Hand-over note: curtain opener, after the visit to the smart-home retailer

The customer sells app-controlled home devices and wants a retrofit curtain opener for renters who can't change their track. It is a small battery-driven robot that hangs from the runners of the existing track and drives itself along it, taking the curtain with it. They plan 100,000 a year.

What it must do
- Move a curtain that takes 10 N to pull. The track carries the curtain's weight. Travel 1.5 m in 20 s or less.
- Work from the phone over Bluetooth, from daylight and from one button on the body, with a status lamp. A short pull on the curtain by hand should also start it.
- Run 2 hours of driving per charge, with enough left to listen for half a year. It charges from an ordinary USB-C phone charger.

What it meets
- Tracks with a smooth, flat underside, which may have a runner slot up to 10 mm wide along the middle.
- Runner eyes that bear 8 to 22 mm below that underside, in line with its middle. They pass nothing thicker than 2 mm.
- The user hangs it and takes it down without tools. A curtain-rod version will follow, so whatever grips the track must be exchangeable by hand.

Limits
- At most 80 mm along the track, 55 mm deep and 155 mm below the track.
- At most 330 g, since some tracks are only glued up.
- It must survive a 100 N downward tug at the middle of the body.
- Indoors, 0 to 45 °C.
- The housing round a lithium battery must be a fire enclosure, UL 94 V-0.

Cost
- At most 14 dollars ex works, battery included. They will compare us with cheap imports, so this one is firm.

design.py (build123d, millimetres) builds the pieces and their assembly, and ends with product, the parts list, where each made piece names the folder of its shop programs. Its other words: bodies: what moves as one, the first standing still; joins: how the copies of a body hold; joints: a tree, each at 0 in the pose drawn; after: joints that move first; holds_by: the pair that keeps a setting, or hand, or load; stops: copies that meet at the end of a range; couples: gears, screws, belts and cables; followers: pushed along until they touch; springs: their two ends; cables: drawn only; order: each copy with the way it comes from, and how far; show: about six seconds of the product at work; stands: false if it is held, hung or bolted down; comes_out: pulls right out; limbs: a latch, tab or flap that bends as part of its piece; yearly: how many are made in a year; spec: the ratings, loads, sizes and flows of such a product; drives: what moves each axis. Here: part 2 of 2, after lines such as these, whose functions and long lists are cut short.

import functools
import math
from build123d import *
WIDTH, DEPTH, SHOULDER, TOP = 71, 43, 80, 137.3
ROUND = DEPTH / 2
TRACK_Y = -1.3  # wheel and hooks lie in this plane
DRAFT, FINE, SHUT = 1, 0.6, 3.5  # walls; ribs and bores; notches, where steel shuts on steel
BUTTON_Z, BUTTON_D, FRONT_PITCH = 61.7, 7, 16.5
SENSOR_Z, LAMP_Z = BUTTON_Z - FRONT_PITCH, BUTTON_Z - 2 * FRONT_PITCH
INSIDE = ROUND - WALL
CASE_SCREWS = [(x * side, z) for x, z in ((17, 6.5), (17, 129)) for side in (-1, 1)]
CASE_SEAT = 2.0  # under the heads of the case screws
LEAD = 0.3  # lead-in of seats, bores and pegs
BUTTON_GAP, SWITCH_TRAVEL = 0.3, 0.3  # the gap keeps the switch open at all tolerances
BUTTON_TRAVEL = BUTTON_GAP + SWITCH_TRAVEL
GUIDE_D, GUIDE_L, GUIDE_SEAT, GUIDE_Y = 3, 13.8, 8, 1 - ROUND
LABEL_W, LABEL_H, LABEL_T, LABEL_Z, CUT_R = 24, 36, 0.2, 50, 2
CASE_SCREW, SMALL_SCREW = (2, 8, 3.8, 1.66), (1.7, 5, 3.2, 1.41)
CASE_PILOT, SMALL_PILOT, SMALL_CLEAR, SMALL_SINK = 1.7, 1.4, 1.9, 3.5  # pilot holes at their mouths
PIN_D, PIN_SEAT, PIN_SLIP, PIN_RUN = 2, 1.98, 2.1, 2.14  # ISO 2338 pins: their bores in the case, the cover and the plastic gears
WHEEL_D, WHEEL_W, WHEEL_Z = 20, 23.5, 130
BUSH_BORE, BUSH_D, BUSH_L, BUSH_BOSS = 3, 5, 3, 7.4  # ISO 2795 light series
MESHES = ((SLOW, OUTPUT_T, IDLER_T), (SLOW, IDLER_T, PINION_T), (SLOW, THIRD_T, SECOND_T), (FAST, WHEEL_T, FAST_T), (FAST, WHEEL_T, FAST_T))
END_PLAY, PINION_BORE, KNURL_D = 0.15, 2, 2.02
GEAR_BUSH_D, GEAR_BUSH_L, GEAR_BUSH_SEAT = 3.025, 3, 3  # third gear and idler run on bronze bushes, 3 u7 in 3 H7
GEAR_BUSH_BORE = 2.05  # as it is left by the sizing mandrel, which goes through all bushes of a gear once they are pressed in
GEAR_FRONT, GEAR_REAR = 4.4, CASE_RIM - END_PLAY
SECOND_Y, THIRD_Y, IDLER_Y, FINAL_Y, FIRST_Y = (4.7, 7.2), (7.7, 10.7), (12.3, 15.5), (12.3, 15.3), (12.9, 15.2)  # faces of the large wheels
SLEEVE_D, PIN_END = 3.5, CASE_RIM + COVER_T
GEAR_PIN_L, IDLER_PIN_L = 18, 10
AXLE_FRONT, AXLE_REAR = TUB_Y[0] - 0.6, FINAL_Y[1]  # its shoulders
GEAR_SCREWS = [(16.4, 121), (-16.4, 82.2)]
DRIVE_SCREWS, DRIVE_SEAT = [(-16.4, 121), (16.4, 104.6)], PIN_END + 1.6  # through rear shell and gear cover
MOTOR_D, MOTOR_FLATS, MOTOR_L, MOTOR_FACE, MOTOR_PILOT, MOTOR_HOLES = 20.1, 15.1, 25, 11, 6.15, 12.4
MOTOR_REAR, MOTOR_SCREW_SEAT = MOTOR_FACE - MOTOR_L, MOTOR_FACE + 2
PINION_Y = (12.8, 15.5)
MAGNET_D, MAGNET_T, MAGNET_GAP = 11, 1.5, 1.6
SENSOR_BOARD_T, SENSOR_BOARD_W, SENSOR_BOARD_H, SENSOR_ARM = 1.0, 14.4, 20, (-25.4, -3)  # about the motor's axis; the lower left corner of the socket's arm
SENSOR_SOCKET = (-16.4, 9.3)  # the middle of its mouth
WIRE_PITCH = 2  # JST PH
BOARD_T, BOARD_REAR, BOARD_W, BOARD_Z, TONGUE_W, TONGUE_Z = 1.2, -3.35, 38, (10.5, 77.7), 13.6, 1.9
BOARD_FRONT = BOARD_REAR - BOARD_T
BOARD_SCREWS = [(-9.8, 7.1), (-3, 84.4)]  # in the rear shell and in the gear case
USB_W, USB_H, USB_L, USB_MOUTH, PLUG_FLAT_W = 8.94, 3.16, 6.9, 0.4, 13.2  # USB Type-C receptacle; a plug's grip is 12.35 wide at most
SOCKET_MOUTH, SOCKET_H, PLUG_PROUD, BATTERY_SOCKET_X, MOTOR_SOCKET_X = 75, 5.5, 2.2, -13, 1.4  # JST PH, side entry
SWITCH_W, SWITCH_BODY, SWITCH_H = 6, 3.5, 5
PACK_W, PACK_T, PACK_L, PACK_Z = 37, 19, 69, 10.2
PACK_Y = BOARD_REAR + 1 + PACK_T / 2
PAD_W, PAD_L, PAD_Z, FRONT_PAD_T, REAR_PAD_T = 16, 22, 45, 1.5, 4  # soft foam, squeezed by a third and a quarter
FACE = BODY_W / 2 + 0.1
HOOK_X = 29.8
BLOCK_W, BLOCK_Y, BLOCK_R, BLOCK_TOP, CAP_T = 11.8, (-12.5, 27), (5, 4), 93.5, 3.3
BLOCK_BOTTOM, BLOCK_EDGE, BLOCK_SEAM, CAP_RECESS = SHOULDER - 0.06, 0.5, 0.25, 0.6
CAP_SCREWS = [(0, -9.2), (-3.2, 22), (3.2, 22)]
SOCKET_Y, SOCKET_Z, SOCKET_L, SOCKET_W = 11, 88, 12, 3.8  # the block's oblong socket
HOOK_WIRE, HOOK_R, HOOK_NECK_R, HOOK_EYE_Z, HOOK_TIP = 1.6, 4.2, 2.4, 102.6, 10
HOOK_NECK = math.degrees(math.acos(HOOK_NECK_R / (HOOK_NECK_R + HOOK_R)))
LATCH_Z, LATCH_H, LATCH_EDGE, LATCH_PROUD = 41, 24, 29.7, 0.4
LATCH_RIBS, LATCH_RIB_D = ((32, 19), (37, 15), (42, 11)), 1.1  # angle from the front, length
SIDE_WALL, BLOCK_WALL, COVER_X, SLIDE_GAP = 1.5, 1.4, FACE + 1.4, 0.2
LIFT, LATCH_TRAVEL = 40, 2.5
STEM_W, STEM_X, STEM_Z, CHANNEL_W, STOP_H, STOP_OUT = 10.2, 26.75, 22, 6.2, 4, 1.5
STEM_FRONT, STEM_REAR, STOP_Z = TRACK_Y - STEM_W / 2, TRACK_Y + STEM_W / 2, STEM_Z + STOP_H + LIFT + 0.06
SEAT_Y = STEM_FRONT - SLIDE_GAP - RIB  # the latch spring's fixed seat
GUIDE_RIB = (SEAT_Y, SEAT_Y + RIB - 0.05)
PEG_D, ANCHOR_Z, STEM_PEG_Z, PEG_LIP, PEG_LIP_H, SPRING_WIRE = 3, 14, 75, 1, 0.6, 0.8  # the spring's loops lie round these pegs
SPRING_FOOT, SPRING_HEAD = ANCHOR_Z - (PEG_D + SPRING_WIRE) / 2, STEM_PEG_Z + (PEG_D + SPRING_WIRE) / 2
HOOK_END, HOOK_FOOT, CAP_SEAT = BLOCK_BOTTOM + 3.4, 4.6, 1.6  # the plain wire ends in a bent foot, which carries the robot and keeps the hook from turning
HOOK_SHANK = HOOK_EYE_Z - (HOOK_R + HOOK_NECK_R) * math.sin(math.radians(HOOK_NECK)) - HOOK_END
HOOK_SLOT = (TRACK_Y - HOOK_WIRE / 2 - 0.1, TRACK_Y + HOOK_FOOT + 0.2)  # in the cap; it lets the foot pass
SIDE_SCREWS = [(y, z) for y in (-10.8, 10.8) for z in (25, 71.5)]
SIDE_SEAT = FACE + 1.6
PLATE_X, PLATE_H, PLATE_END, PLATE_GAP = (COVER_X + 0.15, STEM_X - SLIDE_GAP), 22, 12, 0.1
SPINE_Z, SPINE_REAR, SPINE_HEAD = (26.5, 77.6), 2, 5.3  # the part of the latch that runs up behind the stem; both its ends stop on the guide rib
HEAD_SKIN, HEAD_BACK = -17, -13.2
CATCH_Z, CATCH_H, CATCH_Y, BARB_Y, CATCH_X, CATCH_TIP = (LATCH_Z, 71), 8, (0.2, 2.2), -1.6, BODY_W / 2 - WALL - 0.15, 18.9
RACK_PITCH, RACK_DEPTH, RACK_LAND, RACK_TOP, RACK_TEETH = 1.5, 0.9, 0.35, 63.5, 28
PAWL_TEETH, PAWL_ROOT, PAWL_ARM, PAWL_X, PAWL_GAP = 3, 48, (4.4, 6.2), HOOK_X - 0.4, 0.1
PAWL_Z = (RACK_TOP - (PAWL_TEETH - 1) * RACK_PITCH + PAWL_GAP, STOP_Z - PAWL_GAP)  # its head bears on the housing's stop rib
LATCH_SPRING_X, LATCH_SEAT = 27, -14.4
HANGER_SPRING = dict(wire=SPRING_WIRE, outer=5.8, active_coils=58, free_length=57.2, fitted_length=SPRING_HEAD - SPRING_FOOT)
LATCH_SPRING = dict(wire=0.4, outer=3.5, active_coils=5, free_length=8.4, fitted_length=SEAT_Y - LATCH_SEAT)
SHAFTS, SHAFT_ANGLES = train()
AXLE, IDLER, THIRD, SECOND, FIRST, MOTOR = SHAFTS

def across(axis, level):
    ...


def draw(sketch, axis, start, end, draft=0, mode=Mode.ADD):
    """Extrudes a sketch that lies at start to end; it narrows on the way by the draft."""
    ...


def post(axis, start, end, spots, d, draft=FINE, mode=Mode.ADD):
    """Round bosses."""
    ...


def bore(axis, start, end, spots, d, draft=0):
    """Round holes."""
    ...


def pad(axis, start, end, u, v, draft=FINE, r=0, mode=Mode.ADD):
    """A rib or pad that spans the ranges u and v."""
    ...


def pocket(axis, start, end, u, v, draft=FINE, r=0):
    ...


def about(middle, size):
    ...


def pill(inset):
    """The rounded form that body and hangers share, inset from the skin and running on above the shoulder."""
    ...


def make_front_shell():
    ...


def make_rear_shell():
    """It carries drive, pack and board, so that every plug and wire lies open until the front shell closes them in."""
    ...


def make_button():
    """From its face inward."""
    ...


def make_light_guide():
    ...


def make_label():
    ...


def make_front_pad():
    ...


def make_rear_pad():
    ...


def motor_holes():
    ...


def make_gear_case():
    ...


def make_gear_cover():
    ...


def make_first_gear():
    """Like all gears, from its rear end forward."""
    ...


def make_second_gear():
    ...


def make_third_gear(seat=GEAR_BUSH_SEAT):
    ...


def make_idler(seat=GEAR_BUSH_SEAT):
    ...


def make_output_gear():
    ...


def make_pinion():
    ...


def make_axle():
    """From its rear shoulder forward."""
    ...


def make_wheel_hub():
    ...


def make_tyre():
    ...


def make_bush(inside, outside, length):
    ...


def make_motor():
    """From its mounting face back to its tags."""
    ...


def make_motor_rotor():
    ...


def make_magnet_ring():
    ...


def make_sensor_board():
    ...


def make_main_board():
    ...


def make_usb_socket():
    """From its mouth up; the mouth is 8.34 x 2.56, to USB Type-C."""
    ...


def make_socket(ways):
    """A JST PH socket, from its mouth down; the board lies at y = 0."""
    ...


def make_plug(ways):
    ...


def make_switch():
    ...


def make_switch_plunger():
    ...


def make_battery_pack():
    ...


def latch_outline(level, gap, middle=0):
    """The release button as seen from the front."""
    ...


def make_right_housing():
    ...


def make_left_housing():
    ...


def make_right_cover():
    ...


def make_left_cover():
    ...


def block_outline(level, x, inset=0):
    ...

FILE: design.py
@functools.cache
def block_room():
    """The room in the right hook block, with its screw holes."""
    floor, screws = BLOCK_BOTTOM + 1.6, [(HOOK_X + x, y) for x, y in CAP_SCREWS]
    with BuildPart() as room:
        draw(block_outline(BLOCK_TOP, HOOK_X, BLOCK_WALL), "z", BLOCK_TOP, floor, FINE)
        pocket("z", SOCKET_Z + SOCKET_W / 2 + BLOCK_WALL, floor, about(HOOK_X, BLOCK_W), (HOOK_SLOT[1] - 0.2, SOCKET_Y + SOCKET_L / 2 + BLOCK_WALL), -FINE)
        bore("z", BLOCK_TOP, floor, screws[:1], 3.9, -FINE)
        pocket("z", BLOCK_TOP, floor, about(HOOK_X, 4.2), (CAP_SCREWS[0][1] + 1, TRACK_Y + 2.2), -FINE)  # cheeks round the hook's shank
        for x, y in screws[1:]:
            pocket("z", BLOCK_TOP, floor, about(x + math.copysign(1, x - HOOK_X), 5.8), (y - 2, BLOCK_Y[1] + 2), -FINE, 1.5)
        post("z", BLOCK_TOP, floor + 0.5, screws, SMALL_PILOT)
        slot = (TRACK_Y - HOOK_FOOT - 0.4, TRACK_Y + HOOK_WIRE / 2 + 0.16)
        pad("z", BLOCK_TOP, HOOK_END - HOOK_WIRE / 2, about(HOOK_X, HOOK_WIRE + 0.32), slot)
        pad("z", BLOCK_TOP, BLOCK_TOP - 0.5, about(HOOK_X, HOOK_WIRE + 1), (slot[0] - LEAD, slot[1]), 40)
    return room.part


@functools.cache
def stem_channel():
    """The spring's room in the right stem."""
    with BuildPart() as channel:
        with BuildSketch(across("z", STEM_Z - 2)):
            with Locations((HOOK_X, TRACK_Y)):
                Circle(CHANNEL_W / 2)
        extrude(amount=STEM_PEG_Z + 3.4 - STEM_Z + 2)
        pad("x", HOOK_X + 0.3, STEM_X - 1, about(TRACK_Y, CHANNEL_W + 0.02), (STEM_Z - 2.5, STEM_PEG_Z + 3.5), -DRAFT)
        pocket("x", HOOK_X + SPRING_WIRE, WIDTH, about(TRACK_Y, STEM_W), (STEM_PEG_Z - 1, SHOULDER), 0)  # backs the peg up to the spring's loop
    return channel.part


@functools.cache
def lip_window():
    """The window through which the mould forms the back of the lip on the stem's peg."""
    with BuildPart() as window:
        pad("x", STEM_X + 0.1 + PEG_LIP, WIDTH / 2, about(TRACK_Y, 1.7), (STEM_PEG_Z + 0.8, STEM_PEG_Z + PEG_D / 2 + PEG_LIP_H + 0.05), -SHUT)
        bore("x", STEM_X, WIDTH, [(TRACK_Y, STEM_PEG_Z)], PEG_D)
    return window.part


@functools.cache
def right_slider():
    inner, outer = about(HOOK_X, BLOCK_W)
    with BuildPart() as slider:
        # the stem with its stop
        for end in (STEM_X, WIDTH / 2):
            pad("x", HOOK_X, end, (STEM_FRONT, STEM_REAR), (STEM_Z, BLOCK_BOTTOM + 1))
        pad("x", HOOK_X, WIDTH / 2, (STEM_REAR - 1, STEM_REAR + STOP_OUT), (STEM_Z, STEM_Z + STOP_H))
        add(pill(SIDE_WALL + SLIDE_GAP), mode=Mode.INTERSECT)
        add(stem_channel(), mode=Mode.SUBTRACT)
        with BuildSketch(across("x", STEM_X)) as rack:
            with Locations(*[(STEM_REAR - RACK_DEPTH, RACK_TOP - k * RACK_PITCH) for k in range(RACK_TEETH)]):
                Polygon((0, 0), (RACK_DEPTH + 0.1, 0), (RACK_DEPTH + 0.1, RACK_DEPTH + 0.1 + RACK_LAND), (0, RACK_LAND), align=None)
        draw(rack.sketch, "x", STEM_X, HOOK_X - 0.1, mode=Mode.SUBTRACT)
        with BuildSketch(across("y", STEM_FRONT)) as lead_in:  # for passing latch and rails on the way down
            Polygon((STEM_X, STEM_Z), (STEM_X + 0.6, STEM_Z), (STEM_X, STEM_Z + 1.6), align=None)
        draw(lead_in.sketch, "y", STEM_FRONT, STEM_REAR + STOP_OUT, mode=Mode.SUBTRACT)
        post("x", STEM_X + 0.1, HOOK_X + CHANNEL_W / 2 + 0.1, [(TRACK_Y, STEM_PEG_Z)], PEG_D, 0)
        pad("x", STEM_X + 0.1, STEM_X + 0.1 + PEG_LIP, about(TRACK_Y, 1.6), (STEM_PEG_Z, STEM_PEG_Z + PEG_D / 2 + PEG_LIP_H), 0)  # keeps the spring's loop on
        add(lip_window(), mode=Mode.SUBTRACT)
        with BuildPart() as block:
            draw(block_outline(BLOCK_TOP, HOOK_X), "z", BLOCK_TOP, BLOCK_BOTTOM - 0.05)
            chamfer(block.faces().sort_by(Axis.Z)[-1].edges(), BLOCK_SEAM)
            fillet(block.faces().sort_by(Axis.Z)[0].edges(), BLOCK_EDGE)
            with BuildPart(mode=Mode.INTERSECT):
                for end in (inner - 1, outer + 1):
                    pad("x", HOOK_X, end, about(0, 2 * DEPTH), (BLOCK_BOTTOM, TOP))
        add(block_room(), mode=Mode.SUBTRACT)
        # a fin backs the hook's shank and closes the cap's slot behind it
        pad("z", BLOCK_BOTTOM + 1.6, BLOCK_TOP + CAP_T - CAP_RECESS, about(HOOK_X, HOOK_WIRE + 0.1), (TRACK_Y + HOOK_WIRE / 2 + 0.1, HOOK_SLOT[1] + 0.1))
        with BuildSketch(across("x", outer)):
            with Locations((SOCKET_Y, SOCKET_Z)):
                SlotOverall(SOCKET_L, SOCKET_W)
        extrude(amount=BLOCK_WALL - BLOCK_W, taper=FINE, mode=Mode.SUBTRACT)
        fillet(slider.faces().sort_by(Axis.X)[-1].inner_wires()[0].edges(), BLOCK_SEAM)
        pocket("x", inner, outer - BLOCK_WALL, about(SOCKET_Y, SOCKET_L), (BLOCK_BOTTOM + 1.6, SOCKET_Z - SOCKET_W / 2 - BLOCK_WALL), r=0.8)  # coring
    return slider.part


def make_right_slider():
    return right_slider()


def make_left_slider():
    with BuildPart() as slider:
        mirror(right_slider(), Plane.YZ)
    return slider.part


def make_block_cap():
    with BuildPart() as cap:
        draw(block_outline(0, 0), "z", 0, CAP_T, DRAFT)
        fillet(cap.faces().sort_by(Axis.Z)[-1].edges(), 0.4)
        for x in about(0, BLOCK_W - 2 * BLOCK_WALL - 1.3):  # locating tongues
            pad("z", 0, -1.2, about(x, 1), (-5, 18), 0)
        pocket("z", 0, CAP_T - 1.5, about(0, 6.6), (HOOK_SLOT[1] + 1.4, 18.6), 0, 1)
        # a tongue reaches down into the bend of the hook's foot
        pad("z", 0, HOOK_END + HOOK_WIRE / 2 - BLOCK_TOP, about(0, HOOK_WIRE), (TRACK_Y - HOOK_FOOT, HOOK_SLOT[0]))
        fillet(cap.edges().group_by(Axis.Z)[0].sort_by(Axis.Y)[-1], HOOK_NECK_R - HOOK_WIRE / 2)
        with BuildSketch(across("z", CAP_T)):
            with Locations((0, TRACK_Y + 1.4)):
                SlotOverall(7.6, 2.8, rotation=90)
        extrude(amount=-CAP_RECESS, mode=Mode.SUBTRACT)
        pocket("z", 0, CAP_T, about(0, HOOK_WIRE + 0.2), HOOK_SLOT, 0, 0.3)
        bore("z", CAP_T, CAP_SEAT, CAP_SCREWS, SMALL_SINK)
        bore("z", 0, CAP_SEAT, CAP_SCREWS, SMALL_CLEAR)
    return cap.part


def make_hook():
    """From its foot."""
    with BuildPart() as hook:
        with BuildLine(Plane.YZ):
            foot = Line((-HOOK_FOOT, 0), (-HOOK_NECK_R, 0))
            JernArc(foot @ 1, foot % 1, HOOK_NECK_R, 90)
            shank = Line((0, HOOK_NECK_R), (0, HOOK_SHANK))
            neck = JernArc(shank @ 1, shank % 1, HOOK_NECK_R, -HOOK_NECK)
            JernArc(neck @ 1, neck % 1, HOOK_R, HOOK_NECK + 180 + HOOK_TIP)
        with BuildSketch(across("y", -HOOK_FOOT)):
            Circle(HOOK_WIRE / 2)
        sweep()
    return hook.part


def barb_window(z):
    """The window through which the mould forms the back of a barb, as ranges of y and z."""
    return (BARB_Y - 0.35, CATCH_Y[0] + 0.3), about(z, CATCH_H + 0.7)


def pawl_outline():
    """The pawl's head as seen from the side; its teeth are flat underneath."""
    root, tip = STEM_REAR + PAWL_GAP, STEM_REAR + PAWL_GAP - RACK_DEPTH
    front = [(y, PAWL_Z[0] + k * RACK_PITCH + z) for k in range(PAWL_TEETH) for y, z in ((root, 0), (tip, 0), (tip, RACK_LAND - PAWL_GAP), (root, RACK_DEPTH + RACK_LAND - PAWL_GAP))]
    with BuildSketch(across("x", PLATE_X[0])) as outline:
        Polygon((PAWL_ARM[1], PAWL_Z[0]), (PAWL_ARM[1], PAWL_Z[1]), (root, PAWL_Z[1]), *reversed(front[1:]), align=None)
    return outline.sketch


@functools.cache
def right_latch():
    """The ribbed release button with its two catches and its pawl."""
    centre, skin, (low, high) = (WIDTH - DEPTH) / 2, ROUND + LATCH_PROUD, about(LATCH_Z, PLATE_H)
    with BuildPart() as latch:
        post("z", *about(LATCH_Z, 2 * LATCH_H), [(centre, 0)], 2 * skin, 0)
        draw(latch_outline(-DEPTH, 0.25, LATCH_Z), "y", -DEPTH, HEAD_BACK, mode=Mode.INTERSECT)
        split(bisect_by=across("x", FACE + 0.1))
        for angle, length in LATCH_RIBS:
            way = Vector(0, LATCH_RIB_D / 2 - 0.3 - skin).rotate(Axis.Z, angle)
            post("z", *about(LATCH_Z, length), [(centre + way.X, way.Y)], LATCH_RIB_D, 0)
        # the slide behind the button
        pocket("x", FACE, PLATE_X[0], (HEAD_SKIN, 0), about(LATCH_Z, 2 * LATCH_H), SHUT)
        pad("x", *PLATE_X, (HEAD_BACK - 1, SPINE_REAR), (low, high), 0)
        pad("x", *PLATE_X, (0, PLATE_END), (low, PAWL_ROOT), 0)
        pad("x", *PLATE_X, (GUIDE_RIB[1] + 0.02, SPINE_REAR), SPINE_Z, 0)
        pad("x", *PLATE_X, (0, SPINE_HEAD), (CATCH_Z[1] - CATCH_H / 2, SPINE_Z[1]), 0)
        pad("x", *PLATE_X, PAWL_ARM, (PAWL_ROOT, PAWL_Z[0] + 1), 0)
        fillet(latch.edges().filter_by(Axis.X).filter_by(lambda e: abs(e.center().Z - PAWL_ROOT) < 0.01 and e.center().Y < PLATE_END - 1), 0.8)
        draw(pawl_outline(), "x", PLATE_X[0], PAWL_X, FINE)
        pocket("x", PLATE_X[0], LATCH_EDGE, (LATCH_SEAT, GUIDE_RIB[1] + 0.2), about(LATCH_Z, LATCH_SPRING["outer"] + 0.5), -FINE)
        pad("y", LATCH_SEAT - 0.5, LATCH_SEAT + 1.8, about(LATCH_SPRING_X, 1.8), about(LATCH_Z, 1.9), 0)
        for z in CATCH_Z:
            with BuildSketch(across("z", z - CATCH_H / 2)):
                Polygon((PLATE_X[1], CATCH_Y[0]), (PLATE_X[1], CATCH_Y[1]), (CATCH_TIP, CATCH_Y[1]), (CATCH_TIP, CATCH_Y[0] + 0.6),
                        (CATCH_X - 0.3, BARB_Y), (CATCH_X, BARB_Y), (CATCH_X, CATCH_Y[0]), align=None)
            extrude(amount=CATCH_H)
            pocket("x", PLATE_X[1], CATCH_X, *barb_window(z), SHUT)
    return latch.part


def make_right_latch():
    return right_latch()


def make_left_latch():
    with BuildPart() as latch:
        mirror(right_latch(), Plane.YZ)
    return latch.part


def coils(sizes, start, end):
    """A spring's coils, drawn as a tube."""
    post("z", start, end, [(0, 0)], sizes["outer"], 0)
    bore("z", start, end, [(0, 0)], sizes["outer"] - 2 * sizes["wire"])


def make_hanger_spring():
    length, loop_r = HANGER_SPRING["fitted_length"], (HANGER_SPRING["outer"] - SPRING_WIRE) / 2
    with BuildPart() as spring:
        coils(HANGER_SPRING, 1.6 * loop_r, length - 1.6 * loop_r)
        with Locations((0, 0, loop_r), (0, 0, length - loop_r)):
            Torus(loop_r, SPRING_WIRE / 2, rotation=(90, 0, 0))
        post("z", 0, length, [(0, 0)], 2 * HANGER_SPRING["outer"], 0, Mode.INTERSECT)  # its length counts to the middle of the wire
    return spring.part


def make_latch_spring():
    with BuildPart() as spring:
        coils(LATCH_SPRING, 0, LATCH_SPRING["fitted_length"])
    return spring.part


# Standard parts
def make_screw(d, length, head_d, head_h, point=0.8):
    """A cross-recessed pan-head screw."""
    with BuildPart() as screw:
        post("z", 0, head_h, [(0, 0)], head_d, 0)
        fillet(screw.edges().sort_by(Axis.Z)[-1], 0.45 * head_h)
        post("z", 0, point * d - length, [(0, 0)], d, 0)
        post("z", point * d - length, -length, [(0, 0)], d, 26)
        for u, v in ((0.5 * head_d, 0.14 * head_d), (0.14 * head_d, 0.5 * head_d)):
            pocket("z", head_h, 0.4 * head_h, about(0, u), about(0, v), 0)
    return screw.part


def make_pin(length):
    with BuildPart() as pin:
        post("z", 0, length, [(0, 0)], PIN_D, 0)
        chamfer(pin.edges().filter_by(GeomType.CIRCLE), 0.2)
    return pin.part


def forward(spot, y, angle=0):
    """At (x, z) and y, with the piece's z toward the front."""
    return Location((spot[0], y, spot[1]), (90, 0, angle))


def backward(spot, y):
    return Location((spot[0], y, spot[1]), (-90, 0, 0))


def inward(side, x, spot):
    """In a hanger at x and (y, z), with the piece's z toward the body."""
    return Location((side * x, *spot), (0, -90 * side, 0))


SIDES = (1, -1)

if __name__ == "__main__":
    case_screw, small_screw, motor_screw = make_screw(*CASE_SCREW), make_screw(*SMALL_SCREW), make_screw(2, 4, 4, 1.6, 0.12)
    gear_pin = make_pin(GEAR_PIN_L)
    bush, gear_bush = make_bush(BUSH_BORE, BUSH_D, BUSH_L), make_bush(GEAR_BUSH_BORE, GEAR_BUSH_D, GEAR_BUSH_L)
    light_guide, cap, hook = make_light_guide(), make_block_cap(), make_hook()
    motor_socket, motor_plug = make_socket(6), make_plug(6)
    harness_ends = (Location((MOTOR_SOCKET_X, BOARD_FRONT, SOCKET_MOUTH)), Location((MOTOR[0] + SENSOR_SOCKET[0], MOTOR_REAR, MOTOR[1] + SENSOR_SOCKET[1]), (0, 0, 180)))
    hanger_spring, latch_spring = make_hanger_spring(), make_latch_spring()
    assembly = Compound(children=[
        make_front_shell(),  # Front shell-1
        make_rear_shell(),  # Rear shell-1
        *[backward(spot, CASE_SEAT) * case_screw for spot in CASE_SCREWS],  # Case screw
        *[backward(spot, DRIVE_SEAT) * case_screw for spot in DRIVE_SCREWS],  # Drive screw
        backward((0, BUTTON_Z), -ROUND) * make_button(),  # Button-1
        *[backward((0, z), GUIDE_Y) * light_guide for z in (SENSOR_Z, LAMP_Z)],  # Light guide
        forward((0, LABEL_Z), ROUND) * make_label(),  # Rating label-1
        forward((0, 0), BOARD_REAR) * make_main_board(),  # Main board-1
        *[forward(spot, BOARD_FRONT) * small_screw for spot in BOARD_SCREWS],  # Board screw
        forward((0, BUTTON_Z), BOARD_FRONT) * make_switch(),  # Switch-1
        forward((0, BUTTON_Z), BOARD_FRONT) * make_switch_plunger(),  # Switch plunger-1
        Location((0, BOARD_REAR + USB_H / 2, USB_MOUTH)) * make_usb_socket(),  # Charging socket-1
        Location((BATTERY_SOCKET_X, BOARD_FRONT, SOCKET_MOUTH)) * make_socket(3),  # Battery socket-1
        Location((BATTERY_SOCKET_X, BOARD_FRONT, SOCKET_MOUTH)) * make_plug(3),  # Battery plug-1
        *[place * motor_socket for place in harness_ends],  # Motor socket
        *[place * motor_plug for place in harness_ends],  # Motor plug
        Location((0, PACK_Y, PACK_Z)) * make_battery_pack(),  # Battery pack-1
        forward((0, PAD_Z), PACK_Y - PACK_T / 2) * make_front_pad(),  # Front pad-1
        backward((0, PAD_Z), PACK_Y + PACK_T / 2) * make_rear_pad(),  # Rear pad-1
        make_gear_case(),  # Gear case-1
        make_gear_cover(),  # Gear cover-1
        *[backward(spot, PIN_END) * small_screw for spot in GEAR_SCREWS],  # Gear case screw
        *[forward(spot, PIN_END) * gear_pin for spot in (FIRST, SECOND, THIRD)],  # Gear pin
        forward(IDLER, PIN_END) * make_pin(IDLER_PIN_L),  # Idler pin-1
        forward(AXLE, AXLE_FRONT - END_PLAY) * bush,  # Bush-1
        backward(AXLE, AXLE_REAR + END_PLAY) * bush,  # Bush-2
        forward(MOTOR, MOTOR_FACE) * make_motor(),  # Motor-1
        forward(MOTOR, MOTOR_FACE) * make_motor_rotor(),  # Motor rotor-1
        *[backward(spot, MOTOR_SCREW_SEAT) * motor_screw for spot in motor_holes()],  # Motor screw
        forward(MOTOR, MOTOR_REAR) * make_sensor_board(),  # Encoder board-1
        forward(MOTOR, MOTOR_REAR - SENSOR_BOARD_T - MAGNET_GAP) * make_magnet_ring(),  # Encoder magnet-1
        forward(MOTOR, PINION_Y[1], SHAFT_ANGLES[5]) * make_pinion(),  # Pinion-1
        forward(FIRST, FIRST_Y[1], SHAFT_ANGLES[4]) * make_first_gear(),  # First gear-1
        forward(SECOND, GEAR_REAR, SHAFT_ANGLES[3]) * make_second_gear(),  # Second gear-1
        forward(THIRD, GEAR_REAR, SHAFT_ANGLES[2]) * make_third_gear(),  # Third gear-1
        forward(IDLER, IDLER_Y[1], SHAFT_ANGLES[1]) * make_idler(),  # Idler gear-1
        *[place * gear_bush for place in (forward(IDLER, IDLER_Y[1]), forward(THIRD, GEAR_REAR), backward(THIRD, THIRD_Y[0]))],  # Gear bush
        forward(AXLE, FINAL_Y[1]) * make_output_gear(),  # Output gear-1
        forward(AXLE, AXLE_REAR) * make_axle(),  # Axle-1
        forward(AXLE, TRACK_Y) * make_wheel_hub(),  # Wheel hub-1
        forward(AXLE, TRACK_Y) * make_tyre(),  # Tyre-1
        make_right_housing(),  # Right housing-1
        make_left_housing(),  # Left housing-1
        make_right_cover(),  # Right cover-1
        make_left_cover(),  # Left cover-1
        make_right_slider(),  # Right slider-1
        make_left_slider(),  # Left slider-1
        *[inward(side, SIDE_SEAT, spot) * small_screw for side in SIDES for spot in SIDE_SCREWS],  # Cover screw
        *[Location((side * HOOK_X, TRACK_Y, SPRING_FOOT), (0, 0, 90)) * hanger_spring for side in SIDES],  # Hanger spring
        make_right_latch(),  # Right latch-1
        make_left_latch(),  # Left latch-1
        *[backward((side * LATCH_SPRING_X, LATCH_Z), LATCH_SEAT) * latch_spring for side in SIDES],  # Latch spring
        *[Location((side * HOOK_X, 0, BLOCK_TOP)) * cap for side in SIDES],  # Block cap
        *[Location((side * HOOK_X + x, y, BLOCK_TOP + CAP_SEAT)) * small_screw for side in SIDES for x, y in CAP_SCREWS],  # Cap screw
        *[Location((side * HOOK_X, TRACK_Y, HOOK_END)) * hook for side in SIDES],  # Hook
    ])


# Supply: VBAT, 3.7 V from the pack through a resettable fuse that holds 2 A; VBUS, 5 V at 1 A from USB-C to the switching charger; 3 V at 30 mA from VBAT for radio and sensors.
# Pack: thermistor, minus and plus, three wires to the battery plug.
# Motor: an H-bridge on the two thick wires of the harness. It limits the current to 1.9 A by itself and reports it to the radio module; a protector in the motor cuts a lasting stall.
# Drive: 1.95 mNm/A, 0.18 A idle, 0.65 ohm with its protector and 0.45 ohm outside, 107:1 at 72%. At 1.45 A it gives 0.19 N m at 580 deg/s, and at 1.9 A 0.25 N m.
# A curtain of 10 N and the robot's own two gliders ask 17 to 19 N. The module stops the drive at 1.55 A, 20.5 N, before the tyre slips (21 to 26 N at a friction of 0.6), and so finds each end of the track.
# It starts no run with the pack under 3.4 V, read between runs, and asks for a charge instead; at 3.4 V the robot still drives at 86 mm/s.
# Encoder: two magnetoresistive latches on the four thin wires. They take 3 uA and are never switched off, so a pull by hand is counted and starts the drive. The button or a time-out stops it too; there is no brake.
WIRE_Y, LEAD_Y, PLUG_TOP = BOARD_FRONT - SOCKET_H / 2, 0.8, SOCKET_MOUTH + PLUG_PROUD
SENSOR_WIRE_Y, SENSOR_PLUG_TOP = MOTOR_REAR + SOCKET_H / 2, MOTOR[1] + SENSOR_SOCKET[1] + PLUG_PROUD
UP, DOWN, FRONT, REAR = [0, 0, 1], [0, 0, -1], [0, -1, 0], [0, 1, 0]


def slack_loop(up_y, down_y, z):
    """A half turn of wire above z, which gives its plug the slack to go in."""
    return (up_y, z, UP), ((up_y + down_y) / 2, z + abs(down_y - up_y) / 2, REAR if down_y > up_y else FRONT), (down_y, z, DOWN)


cables = [
    *[{"d": 1.1, "finish": f"{colour} plastic", "through": [
        ["body", [BATTERY_SOCKET_X + k * WIRE_PITCH, y, z], way] for y, z, way in (
            (LEAD_Y, PACK_Z + PACK_L, UP), *slack_loop(LEAD_Y, WIRE_Y, 89), (WIRE_Y, PLUG_TOP, DOWN))]}
      for k, colour in zip((-1, 0, 1), ("white", "black", "red"))],
    *[{"d": 1.1 if k < 2 else 0.8, "finish": f"{colour} plastic", "through": [
        *[["body", [MOTOR[0] + SENSOR_SOCKET[0] + (k - 2.5) * WIRE_PITCH, y, z], way] for y, z, way in (
            (SENSOR_WIRE_Y, SENSOR_PLUG_TOP, UP), *slack_loop(SENSOR_WIRE_Y, BOARD_REAR, 107), (BOARD_REAR, 100, DOWN), (WIRE_Y, 87, DOWN))],
        ["body", [MOTOR_SOCKET_X + (k - 2.5) * WIRE_PITCH, WIRE_Y, PLUG_TOP], DOWN]]}
      for k, colour in enumerate(("red", "black", "blue", "orange", "green", "yellow"))],
]

WHITE = "white plastic"
HANDS = [("right", "Right", 1, 1), ("left", "Left", -1, 2)]  # name, the pieces' prefix, side, number of its copies
GEAR_BODIES = ["wheel", "idler", "third gear", "second gear", "first gear", "rotor"]
GEAR_COPIES = ["Output gear-1", "Idler gear-1", "Third gear-1", "Second gear-1", "First gear-1", "Pinion-1"]
MOTOR_NAME = "brushed DC motor 130 with anisotropic magnets, carbon brushes and a PTC protector, double shaft with a knurled end, 3 V, 2.7 W, 2.5 mNm at 10300 rpm"
SWITCH_NAME = "tactile switch 6 x 6 x 5, 1.6 N, with its own return spring"


def made(name, material, finish, **more):
    return {name: {"folder": name.lower().replace(" ", "_"), "material": material, "finish": finish, **more}}


def copies(name, first, last):
    return [f"{name}-{k}" for k in range(first, last + 1)]


def put(what, way, travel, **more):
    return {"put": [what] if isinstance(what, str) else what, "from": way, "travel": travel, **more}


def hanger_steps(name, prefix, side, n):
    inside = [-side, 0, 0]
    return {"group": f"{name} hanger", "steps": [
        {"put": [f"{prefix} housing-1"]},
        {"group": f"{name} slider", "steps": [
            {"put": [f"{prefix} slider-1"]},
            {"group": f"{name} cap", "steps": [{"put": [f"Block cap-{n}"]}, {"put": [f"Hook-{n}"], "path": [[0, HOOK_FOOT - 0.7, 0], [0, 0, 20]]}]},
            put(f"@{name} cap", UP, 15),
            put(copies("Cap screw", 3 * n - 2, 3 * n), UP, 10)]},
        put(f"@{name} slider", inside, 15),
        # the lower loop drops over the anchor's cone; a pin in the upper loop draws it 8 mm up the open channel and over the peg
        {"put": [f"Hanger spring-{n}"], "path": [[0, 0, 0.7], [-10 * side, 0, 0]]},
        {"group": f"{name} latch", "steps": [{"put": [f"{prefix} latch-1"]}, {"put": [f"Latch spring-{n}"], "path": [[0, 1.9, 0], [8 * side, 0, 0]]}]},
        # the latch comes in with its spring slack, is drawn back to squeeze it on the seat, and goes down
        {"put": [f"@{name} latch"], "path": [[-2.9 * side, 0, 0], [0, -1.9, 0], [-10 * side, 0, 0]]},
        put(f"{prefix} cover-1", inside, 12),
        put(copies("Cover screw", 4 * n - 3, 4 * n), inside, 10)]}


drive_steps = [
    {"put": ["Gear case-1"]},
    put("Bush-1", FRONT, 8),
    put([*copies("Gear pin", 1, 3), "Idler pin-1"], REAR, 20),
    {"group": "motor", "steps": [
        {"put": ["Motor-1", "Motor rotor-1"]}, put("Pinion-1", REAR, 8),
        {"group": "encoder", "steps": [{"put": ["Encoder board-1"]}, put("Motor socket-2", REAR, 10), put("Motor plug-2", UP, 10)]},
        put("@encoder", FRONT, 12), put("Encoder magnet-1", FRONT, 8)]},
    put("@motor", FRONT, 35),
    put(copies("Motor screw", 1, 2), REAR, 10),
    {"group": "wheel", "steps": [{"put": ["Wheel hub-1"]}, put("Tyre-1", REAR, 30)]},
    put("@wheel", UP, 20),
    {"group": "axle", "steps": [{"put": ["Axle-1"]}, put("Output gear-1", REAR, 12)]},
    put("@axle", REAR, 40),
    put("Second gear-1", REAR, 20),
    {"group": "third gear", "steps": [{"put": ["Third gear-1"]}, put("Gear bush-2", REAR, 6), put("Gear bush-3", FRONT, 6)]},
    put("@third gear", REAR, 20),
    {"group": "idler", "steps": [{"put": ["Idler gear-1"]}, put("Gear bush-1", REAR, 6)]},
    put("@idler", REAR, 15),
    put("First gear-1", REAR, 20),  # all teeth are then greased
    {"group": "gear cover", "steps": [{"put": ["Gear cover-1"]}, put("Bush-2", FRONT, 8)]},
    put("@gear cover", REAR, 10),
    put(copies("Gear case screw", 1, 2), REAR, 10),
]

body_steps = [
    {"put": ["Front shell-1"]},
    put("Button-1", REAR, 30),
    put(copies("Light guide", 1, 2), REAR, 30),
    {"group": "rear half", "steps": [
        {"group": "drive", "steps": drive_steps},
        {"put": ["@drive"]},
        put("Rear shell-1", REAR, 30),
        put(copies("Drive screw", 1, 2), REAR, 12),
        {"group": "battery", "steps": [{"put": ["Battery pack-1"]}, put("Front pad-1", FRONT, 10), put("Rear pad-1", REAR, 10)]},
        put("@battery", FRONT, 45),
        {"group": "main board", "steps": [
            {"put": ["Main board-1"]}, put(["Switch-1", "Switch plunger-1"], FRONT, 10),
            put(["Battery socket-1", "Motor socket-1"], FRONT, 10), put("Charging socket-1", REAR, 10)]},
        put("@main board", FRONT, 25),
        put(copies("Board screw", 1, 2), FRONT, 20),
        {"put": ["Motor plug-1"], "path": [[0, 0, 5], [-3, 0, 0], [0, -20, 0]]},
        {"put": ["Battery plug-1"], "path": [[0, 0, 5], [0, -20, 0]]}]},
    put("@rear half", REAR, 45),
    put(copies("Case screw", 1, 4), REAR, 30),
    put("Rating label-1", REAR, 10),
]

product = {
    "name": "Curtain robot",
    "yearly": 100000,
    "pieces": {
        **made("Front shell", "ABS V0", WHITE), **made("Rear shell", "ABS V0", WHITE), **made("Button", "ABS V0", WHITE),  # the lithium pack's fire enclosure
        **made("Light guide", "PC", "clear"), **made("Rating label", "PET", "light grey plastic"),
        **made("Front pad", "foam", "black foam"), **made("Rear pad", "foam", "black foam"),
        **made("Main board", "FR4", "green"), **made("Encoder board", "FR4", "green"),
        **made("Gear case", "PA6-GF30 V0", WHITE), **made("Gear cover", "PA6-GF30 V0", WHITE),  # the case closes the fire enclosure under the wheel
        **made("Pinion", "brass C360", "brass"), **made("First gear", "acetal (POM)", WHITE), **made("Second gear", "PA6-GF30", "#e8e0c8 plastic"),
        **made("Third gear", "alloy steel 42CrMo4", "steel"), **made("Idler gear", "sintered steel", "steel"), **made("Output gear", "alloy steel 42CrMo4", "steel"),
        **made("Axle", "stainless steel 303", "stainless steel"), **made("Wheel hub", "acetal (POM)", WHITE),
        **made("Tyre", "TPU", WHITE),  # 65 Shore A
        # the hangers close the fire enclosure's flanks
        **made("Right housing", "ABS V0", WHITE), **made("Left housing", "ABS V0", WHITE),
        **made("Right cover", "PA6-GF30 V0", WHITE), **made("Left cover", "PA6-GF30 V0", WHITE),
        **made("Right slider", "PA6-GF30 V0", WHITE), **made("Left slider", "PA6-GF30 V0", WHITE), **made("Block cap", "PC-ABS", WHITE),
        **made("Hook", "stainless spring steel 301", "polished stainless steel"),
        **made("Right latch", "PC V0", WHITE), **made("Left latch", "PC V0", WHITE),
        **made("Hanger spring", "spring steel", "zinc steel"), **made("Latch spring", "spring steel", "zinc steel"),
        **{name: {"bought": "TAPPING 2x8"} for name in ("Case screw", "Drive screw")},
        **{name: {"bought": "TAPPING 1.7x5"} for name in ("Board screw", "Gear case screw", "Cover screw", "Cap screw")},
        "Motor screw": {"bought": "ISO7045 M2x4"},
        "Gear pin": {"bought": "ISO2338 2x18"}, "Idler pin": {"bought": "ISO2338 2x10"},
        "Bush": {"bought": "oil-filled sintered bronze bush 3 x 5 x 3, ISO 2795", "material": "sintered bronze", "finish": "bronze", "grams": 0.25},

        "Gear bush": {"bought": "oil-filled sintered bronze bush 2 x 3 x 3", "material": "sintered bronze", "finish": "bronze", "grams": 0.1},
        "Motor": {"bought": MOTOR_NAME, "material": "steel", "finish": "zinc steel", "grams": 12,
                  "threads": [{"male": False, "d": 2, "pitch": 0.4, "from": [0, y, 0], "to": [0, y, 2.5]} for y in about(0, MOTOR_HOLES)]},
        "Motor rotor": {"bought": MOTOR_NAME, "material": "steel", "finish": "steel", "grams": 6},
        "Encoder magnet": {"bought": "encoder magnet ring, bonded ferrite, 2 poles, 11 x 2 x 1.5", "material": "plastic", "finish": "dark grey plastic", "grams": 0.5},
        "Battery pack": {"bought": "lithium-ion battery pack, two 18650 cells in parallel, 3.7 V 4 Ah 14.8 Wh, with protection board and 100 k thermistor", "finish": "blue plastic", "grams": 95},
        "Switch": {"bought": SWITCH_NAME, "material": "plastic", "finish": "black plastic", "grams": 0.2},
        "Switch plunger": {"bought": SWITCH_NAME, "material": "plastic", "finish": "black plastic", "grams": 0.05},
        "Charging socket": {"bought": "USB-C receptacle, 6 pins, power only, 5 V 3 A, GCT USB4135", "material": "stainless steel", "finish": "stainless steel", "grams": 0.6},
        "Battery socket": {"bought": "JST PH socket S3B-PH-SM4-TB, 2 A", "material": "plastic", "finish": "#e8e0c8 plastic", "grams": 0.4},
        "Battery plug": {"bought": "JST PH plug PHR-3, 2 A", "material": "plastic", "finish": WHITE, "grams": 0.2},
        "Motor socket": {"bought": "JST PH socket S6B-PH-SM4-TB, 2 A", "material": "plastic", "finish": "#e8e0c8 plastic", "grams": 0.7},
        "Motor plug": {"bought": "JST PH plug PHR-6, 2 A", "material": "plastic", "finish": WHITE, "grams": 0.4},
    },
    "bodies": {
        "body": ["Front shell-1"],
        "wheel": ["Axle-1", "Wheel hub-1", "Tyre-1", "Output gear-1"],
        "idler": ["Idler gear-1", "Gear bush-1"],
        "third gear": ["Third gear-1", "Gear bush-2", "Gear bush-3"],
        "second gear": ["Second gear-1"],
        "first gear": ["First gear-1"],
        "rotor": ["Motor rotor-1", "Pinion-1", "Encoder magnet-1"],
        "button": ["Button-1"],
        "plunger": ["Switch plunger-1"],
        **{f"{name} hanger": [f"{prefix} housing-1", f"{prefix} cover-1", f"Hanger spring-{n}", f"Latch spring-{n}", *copies("Cover screw", 4 * n - 3, 4 * n)] for name, prefix, side, n in HANDS},
        **{f"{name} slider": [f"{prefix} slider-1", f"Block cap-{n}", f"Hook-{n}", *copies("Cap screw", 3 * n - 2, 3 * n)] for name, prefix, side, n in HANDS},
        **{f"{name} latch": [f"{prefix} latch-1"] for name, prefix, side, n in HANDS},
    },
    "joins": [
        *[[copy, "Front shell-1", "glue"] for copy in copies("Light guide", 1, 2)],
        ["Rating label-1", "Rear shell-1", "glue"], ["Front pad-1", "Battery pack-1", "glue"], ["Rear pad-1", "Battery pack-1", "glue"],
        *[[copy, "Main board-1", "solder"] for copy in ("Switch-1", "Charging socket-1", "Battery socket-1", "Motor socket-1")],
        ["Motor socket-2", "Encoder board-1", "solder"],
        ["Battery plug-1", "Battery socket-1", "press"], *[[f"Motor plug-{k}", f"Motor socket-{k}", "press"] for k in (1, 2)],  # their own friction locks
        # pins, bushes and hub are also shut in, so that they can't creep out of their seats
        *[[copy, "Gear case-1", "press"] for copy in (*copies("Gear pin", 1, 3), "Idler pin-1", "Bush-1")], ["Bush-2", "Gear cover-1", "press"],
        ["Gear bush-1", "Idler gear-1", "press"], *[[copy, "Third gear-1", "press"] for copy in copies("Gear bush", 2, 3)],
        ["Encoder board-1", "Motor-1", "solder"], ["Pinion-1", "Motor rotor-1", "press"], ["Encoder magnet-1", "Motor rotor-1", "press"],
        ["Wheel hub-1", "Axle-1", "press"],
        ["Tyre-1", "Wheel hub-1", "overmould"],
        ["Output gear-1", "Axle-1", "glue"],  # retaining compound takes up the play on the flat
    ],
    "joints": [
        *[{"name": body, "type": "hinge", "on": "body", "moves": body, "at": [x, FINAL_Y[0], z], "axis": REAR} for body, (x, z) in zip(GEAR_BODIES, SHAFTS)],
        {"name": "button", "type": "slide", "on": "body", "moves": "button", "at": [0, -INSIDE, BUTTON_Z], "axis": REAR, "range": [0, BUTTON_TRAVEL], "holds_by": "hand"},
        {"name": "switch", "type": "slide", "on": "body", "moves": "plunger", "at": [0, BOARD_FRONT - SWITCH_H, BUTTON_Z], "axis": REAR, "range": [0, SWITCH_TRAVEL]},
        *[joint for name, prefix, side, n in HANDS for joint in (
            {"name": f"{name} hanger", "type": "slide", "on": "body", "moves": f"{name} hanger", "at": [side * FACE, 0, LATCH_Z], "axis": [side, 0, 0], "range": [0, 15],
             "comes_out": True, "after": {f"{name} release": LATCH_TRAVEL}, "holds_by": [f"{prefix} latch-1", "Front shell-1"]},
            {"name": f"{name} release", "type": "slide", "on": f"{name} hanger", "moves": f"{name} latch", "at": [side * LATCH_SPRING_X, HEAD_BACK, LATCH_Z], "axis": REAR, "range": [0, LATCH_TRAVEL]},
            {"name": f"{name} lift", "type": "slide", "on": f"{name} hanger", "moves": f"{name} slider", "at": [side * HOOK_X, TRACK_Y, SHOULDER], "axis": UP, "range": [0, LIFT],
             "after": {f"{name} release": LATCH_TRAVEL}, "holds_by": [f"{prefix} latch-1", f"{prefix} slider-1"]})],
    ],
    "limbs": [{"name": f"{name} pawl", "of": f"{prefix} latch-1", "at": [side * sum(PLATE_X) / 2, sum(PAWL_ARM) / 2, PAWL_ROOT + 0.8], "axis": [-1, 0, 0], "range": [0, 3.5],
               "box": [[min(side * FACE, side * HOOK_X), SPINE_REAR + 0.85, PAWL_ROOT + 0.8], [max(side * FACE, side * HOOK_X), PAWL_ARM[1] + 1, STOP_Z]]} for name, prefix, side, n in HANDS],
    "stops": [
        {"joint": "button", "at": 0, "between": ["Button-1", "Front shell-1"]},
        {"joint": "button", "at": BUTTON_TRAVEL, "between": ["Button-1", "Switch plunger-1"]},
        {"joint": "switch", "at": SWITCH_TRAVEL, "between": ["Switch plunger-1", "Switch-1"]},
        *[stop for name, prefix, side, n in HANDS for stop in (
            {"joint": f"{name} hanger", "at": 0, "between": [f"{prefix} cover-1", "Front shell-1"]},
            {"joint": f"{name} release", "at": 0, "between": [f"{prefix} latch-1", f"{prefix} housing-1"]},
            {"joint": f"{name} release", "at": LATCH_TRAVEL, "between": [f"{prefix} latch-1", f"{prefix} cover-1"]},
            {"joint": f"{name} lift", "at": 0, "between": [f"{prefix} slider-1", f"{prefix} housing-1"]},
            {"joint": f"{name} lift", "at": LIFT, "between": [f"{prefix} slider-1", f"{prefix} housing-1"]})],
    ],
    "followers": [{"joint": "switch", "between": ["Switch plunger-1", "Button-1"], "toward": -1}],  # by the switch's own spring
    "couples": [{"follows": GEAR_BODIES[k + 1], "drive": GEAR_BODIES[k], "ratio": -mine / next_one, "between": [GEAR_COPIES[k + 1], GEAR_COPIES[k]]} for k, (module, mine, next_one) in enumerate(MESHES)],
    "drives": [{"joint": "wheel", "by": ["Motor-1", "Motor rotor-1"], "rated": 0.19, "peak": 0.25, "speed": 580, "brake": False}],
    "springs": [spring for name, prefix, side, n in HANDS for spring in (
        {"copy": f"Hanger spring-{n}", "from": [f"{name} hanger", [side * HOOK_X, TRACK_Y, SPRING_FOOT]], "to": [f"{name} slider", [side * HOOK_X, TRACK_Y, SPRING_HEAD]]},
        {"copy": f"Latch spring-{n}", "from": [f"{name} hanger", [side * LATCH_SPRING_X, SEAT_Y, LATCH_Z]], "to": [f"{name} latch", [side * LATCH_SPRING_X, LATCH_SEAT, LATCH_Z]]})],
    "cables": cables,
    # body and hangers are built side by side; then each hanger is pushed on, and the ramps of its barbs move the latch aside
    "order": [
        hanger_steps(*HANDS[1]),
        {"put": ["@left hanger"]},
        {"group": "body with right hanger", "steps": [
            hanger_steps(*HANDS[0]),
            {"put": ["@right hanger"]},
            {"group": "body", "steps": body_steps},
            put("@body", [-1, 0, 0], 15, aside={part: [0, LATCH_TRAVEL, 0] for part in ("Right latch-1", "right pawl")})]},
        put("@body with right hanger", [1, 0, 0], 15, aside={part: [0, LATCH_TRAVEL, 0] for part in ("Left latch-1", "left pawl")}),
    ],
    "show": [
        {"move": {"right release": LATCH_TRAVEL, "left release": LATCH_TRAVEL}, "seconds": 0.2},
        {"move": {"right lift": 16 * RACK_PITCH, "left lift": 16 * RACK_PITCH}, "seconds": 0.8},
        {"move": {"right release": 0, "left release": 0}, "seconds": 0.2},
        {"move": {"button": BUTTON_TRAVEL}, "seconds": 0.2},
        {"move": {"button": 0}, "light": True, "seconds": 0.2},
        {"move": {"wheel": 900}, "seconds": 1.6, "steady": True},
        {"move": {"wheel": 0}, "seconds": 1.6, "steady": True},
        {"move": {"right release": LATCH_TRAVEL, "left release": LATCH_TRAVEL}, "seconds": 0.2},
        {"move": {"right lift": 0, "left lift": 0}, "seconds": 0.7},
        {"move": {"right hanger": 15, "left hanger": 15}, "seconds": 0.6},
    ],
    "stands": False,
    "spec": {
        "size": [WIDTH, None, WHEEL_Z + WHEEL_D / 2],
        "grams": 290,
        "volts": 3.7, "watts": 5.4, "celsius": [0, 45],
        "run_hours": 2,  # of driving; the rest of the charge keeps the radio listening for half a year
        "loads": [  # a tug on the body, the curtain's drag, and the track's pressure on the wheel
            *[{"on": f"Hook-{n}", "newtons": force, "way": way, "at": [side * HOOK_X, TRACK_Y, HOOK_EYE_Z + HOOK_R]}
              for name, prefix, side, n in HANDS for force, way in ((50, UP), (10, [side, 0, 0]))],
            {"on": "Tyre-1", "newtons": 45, "way": DOWN, "at": [0, TRACK_Y, WHEEL_Z + WHEEL_D / 2]}],
    },
}
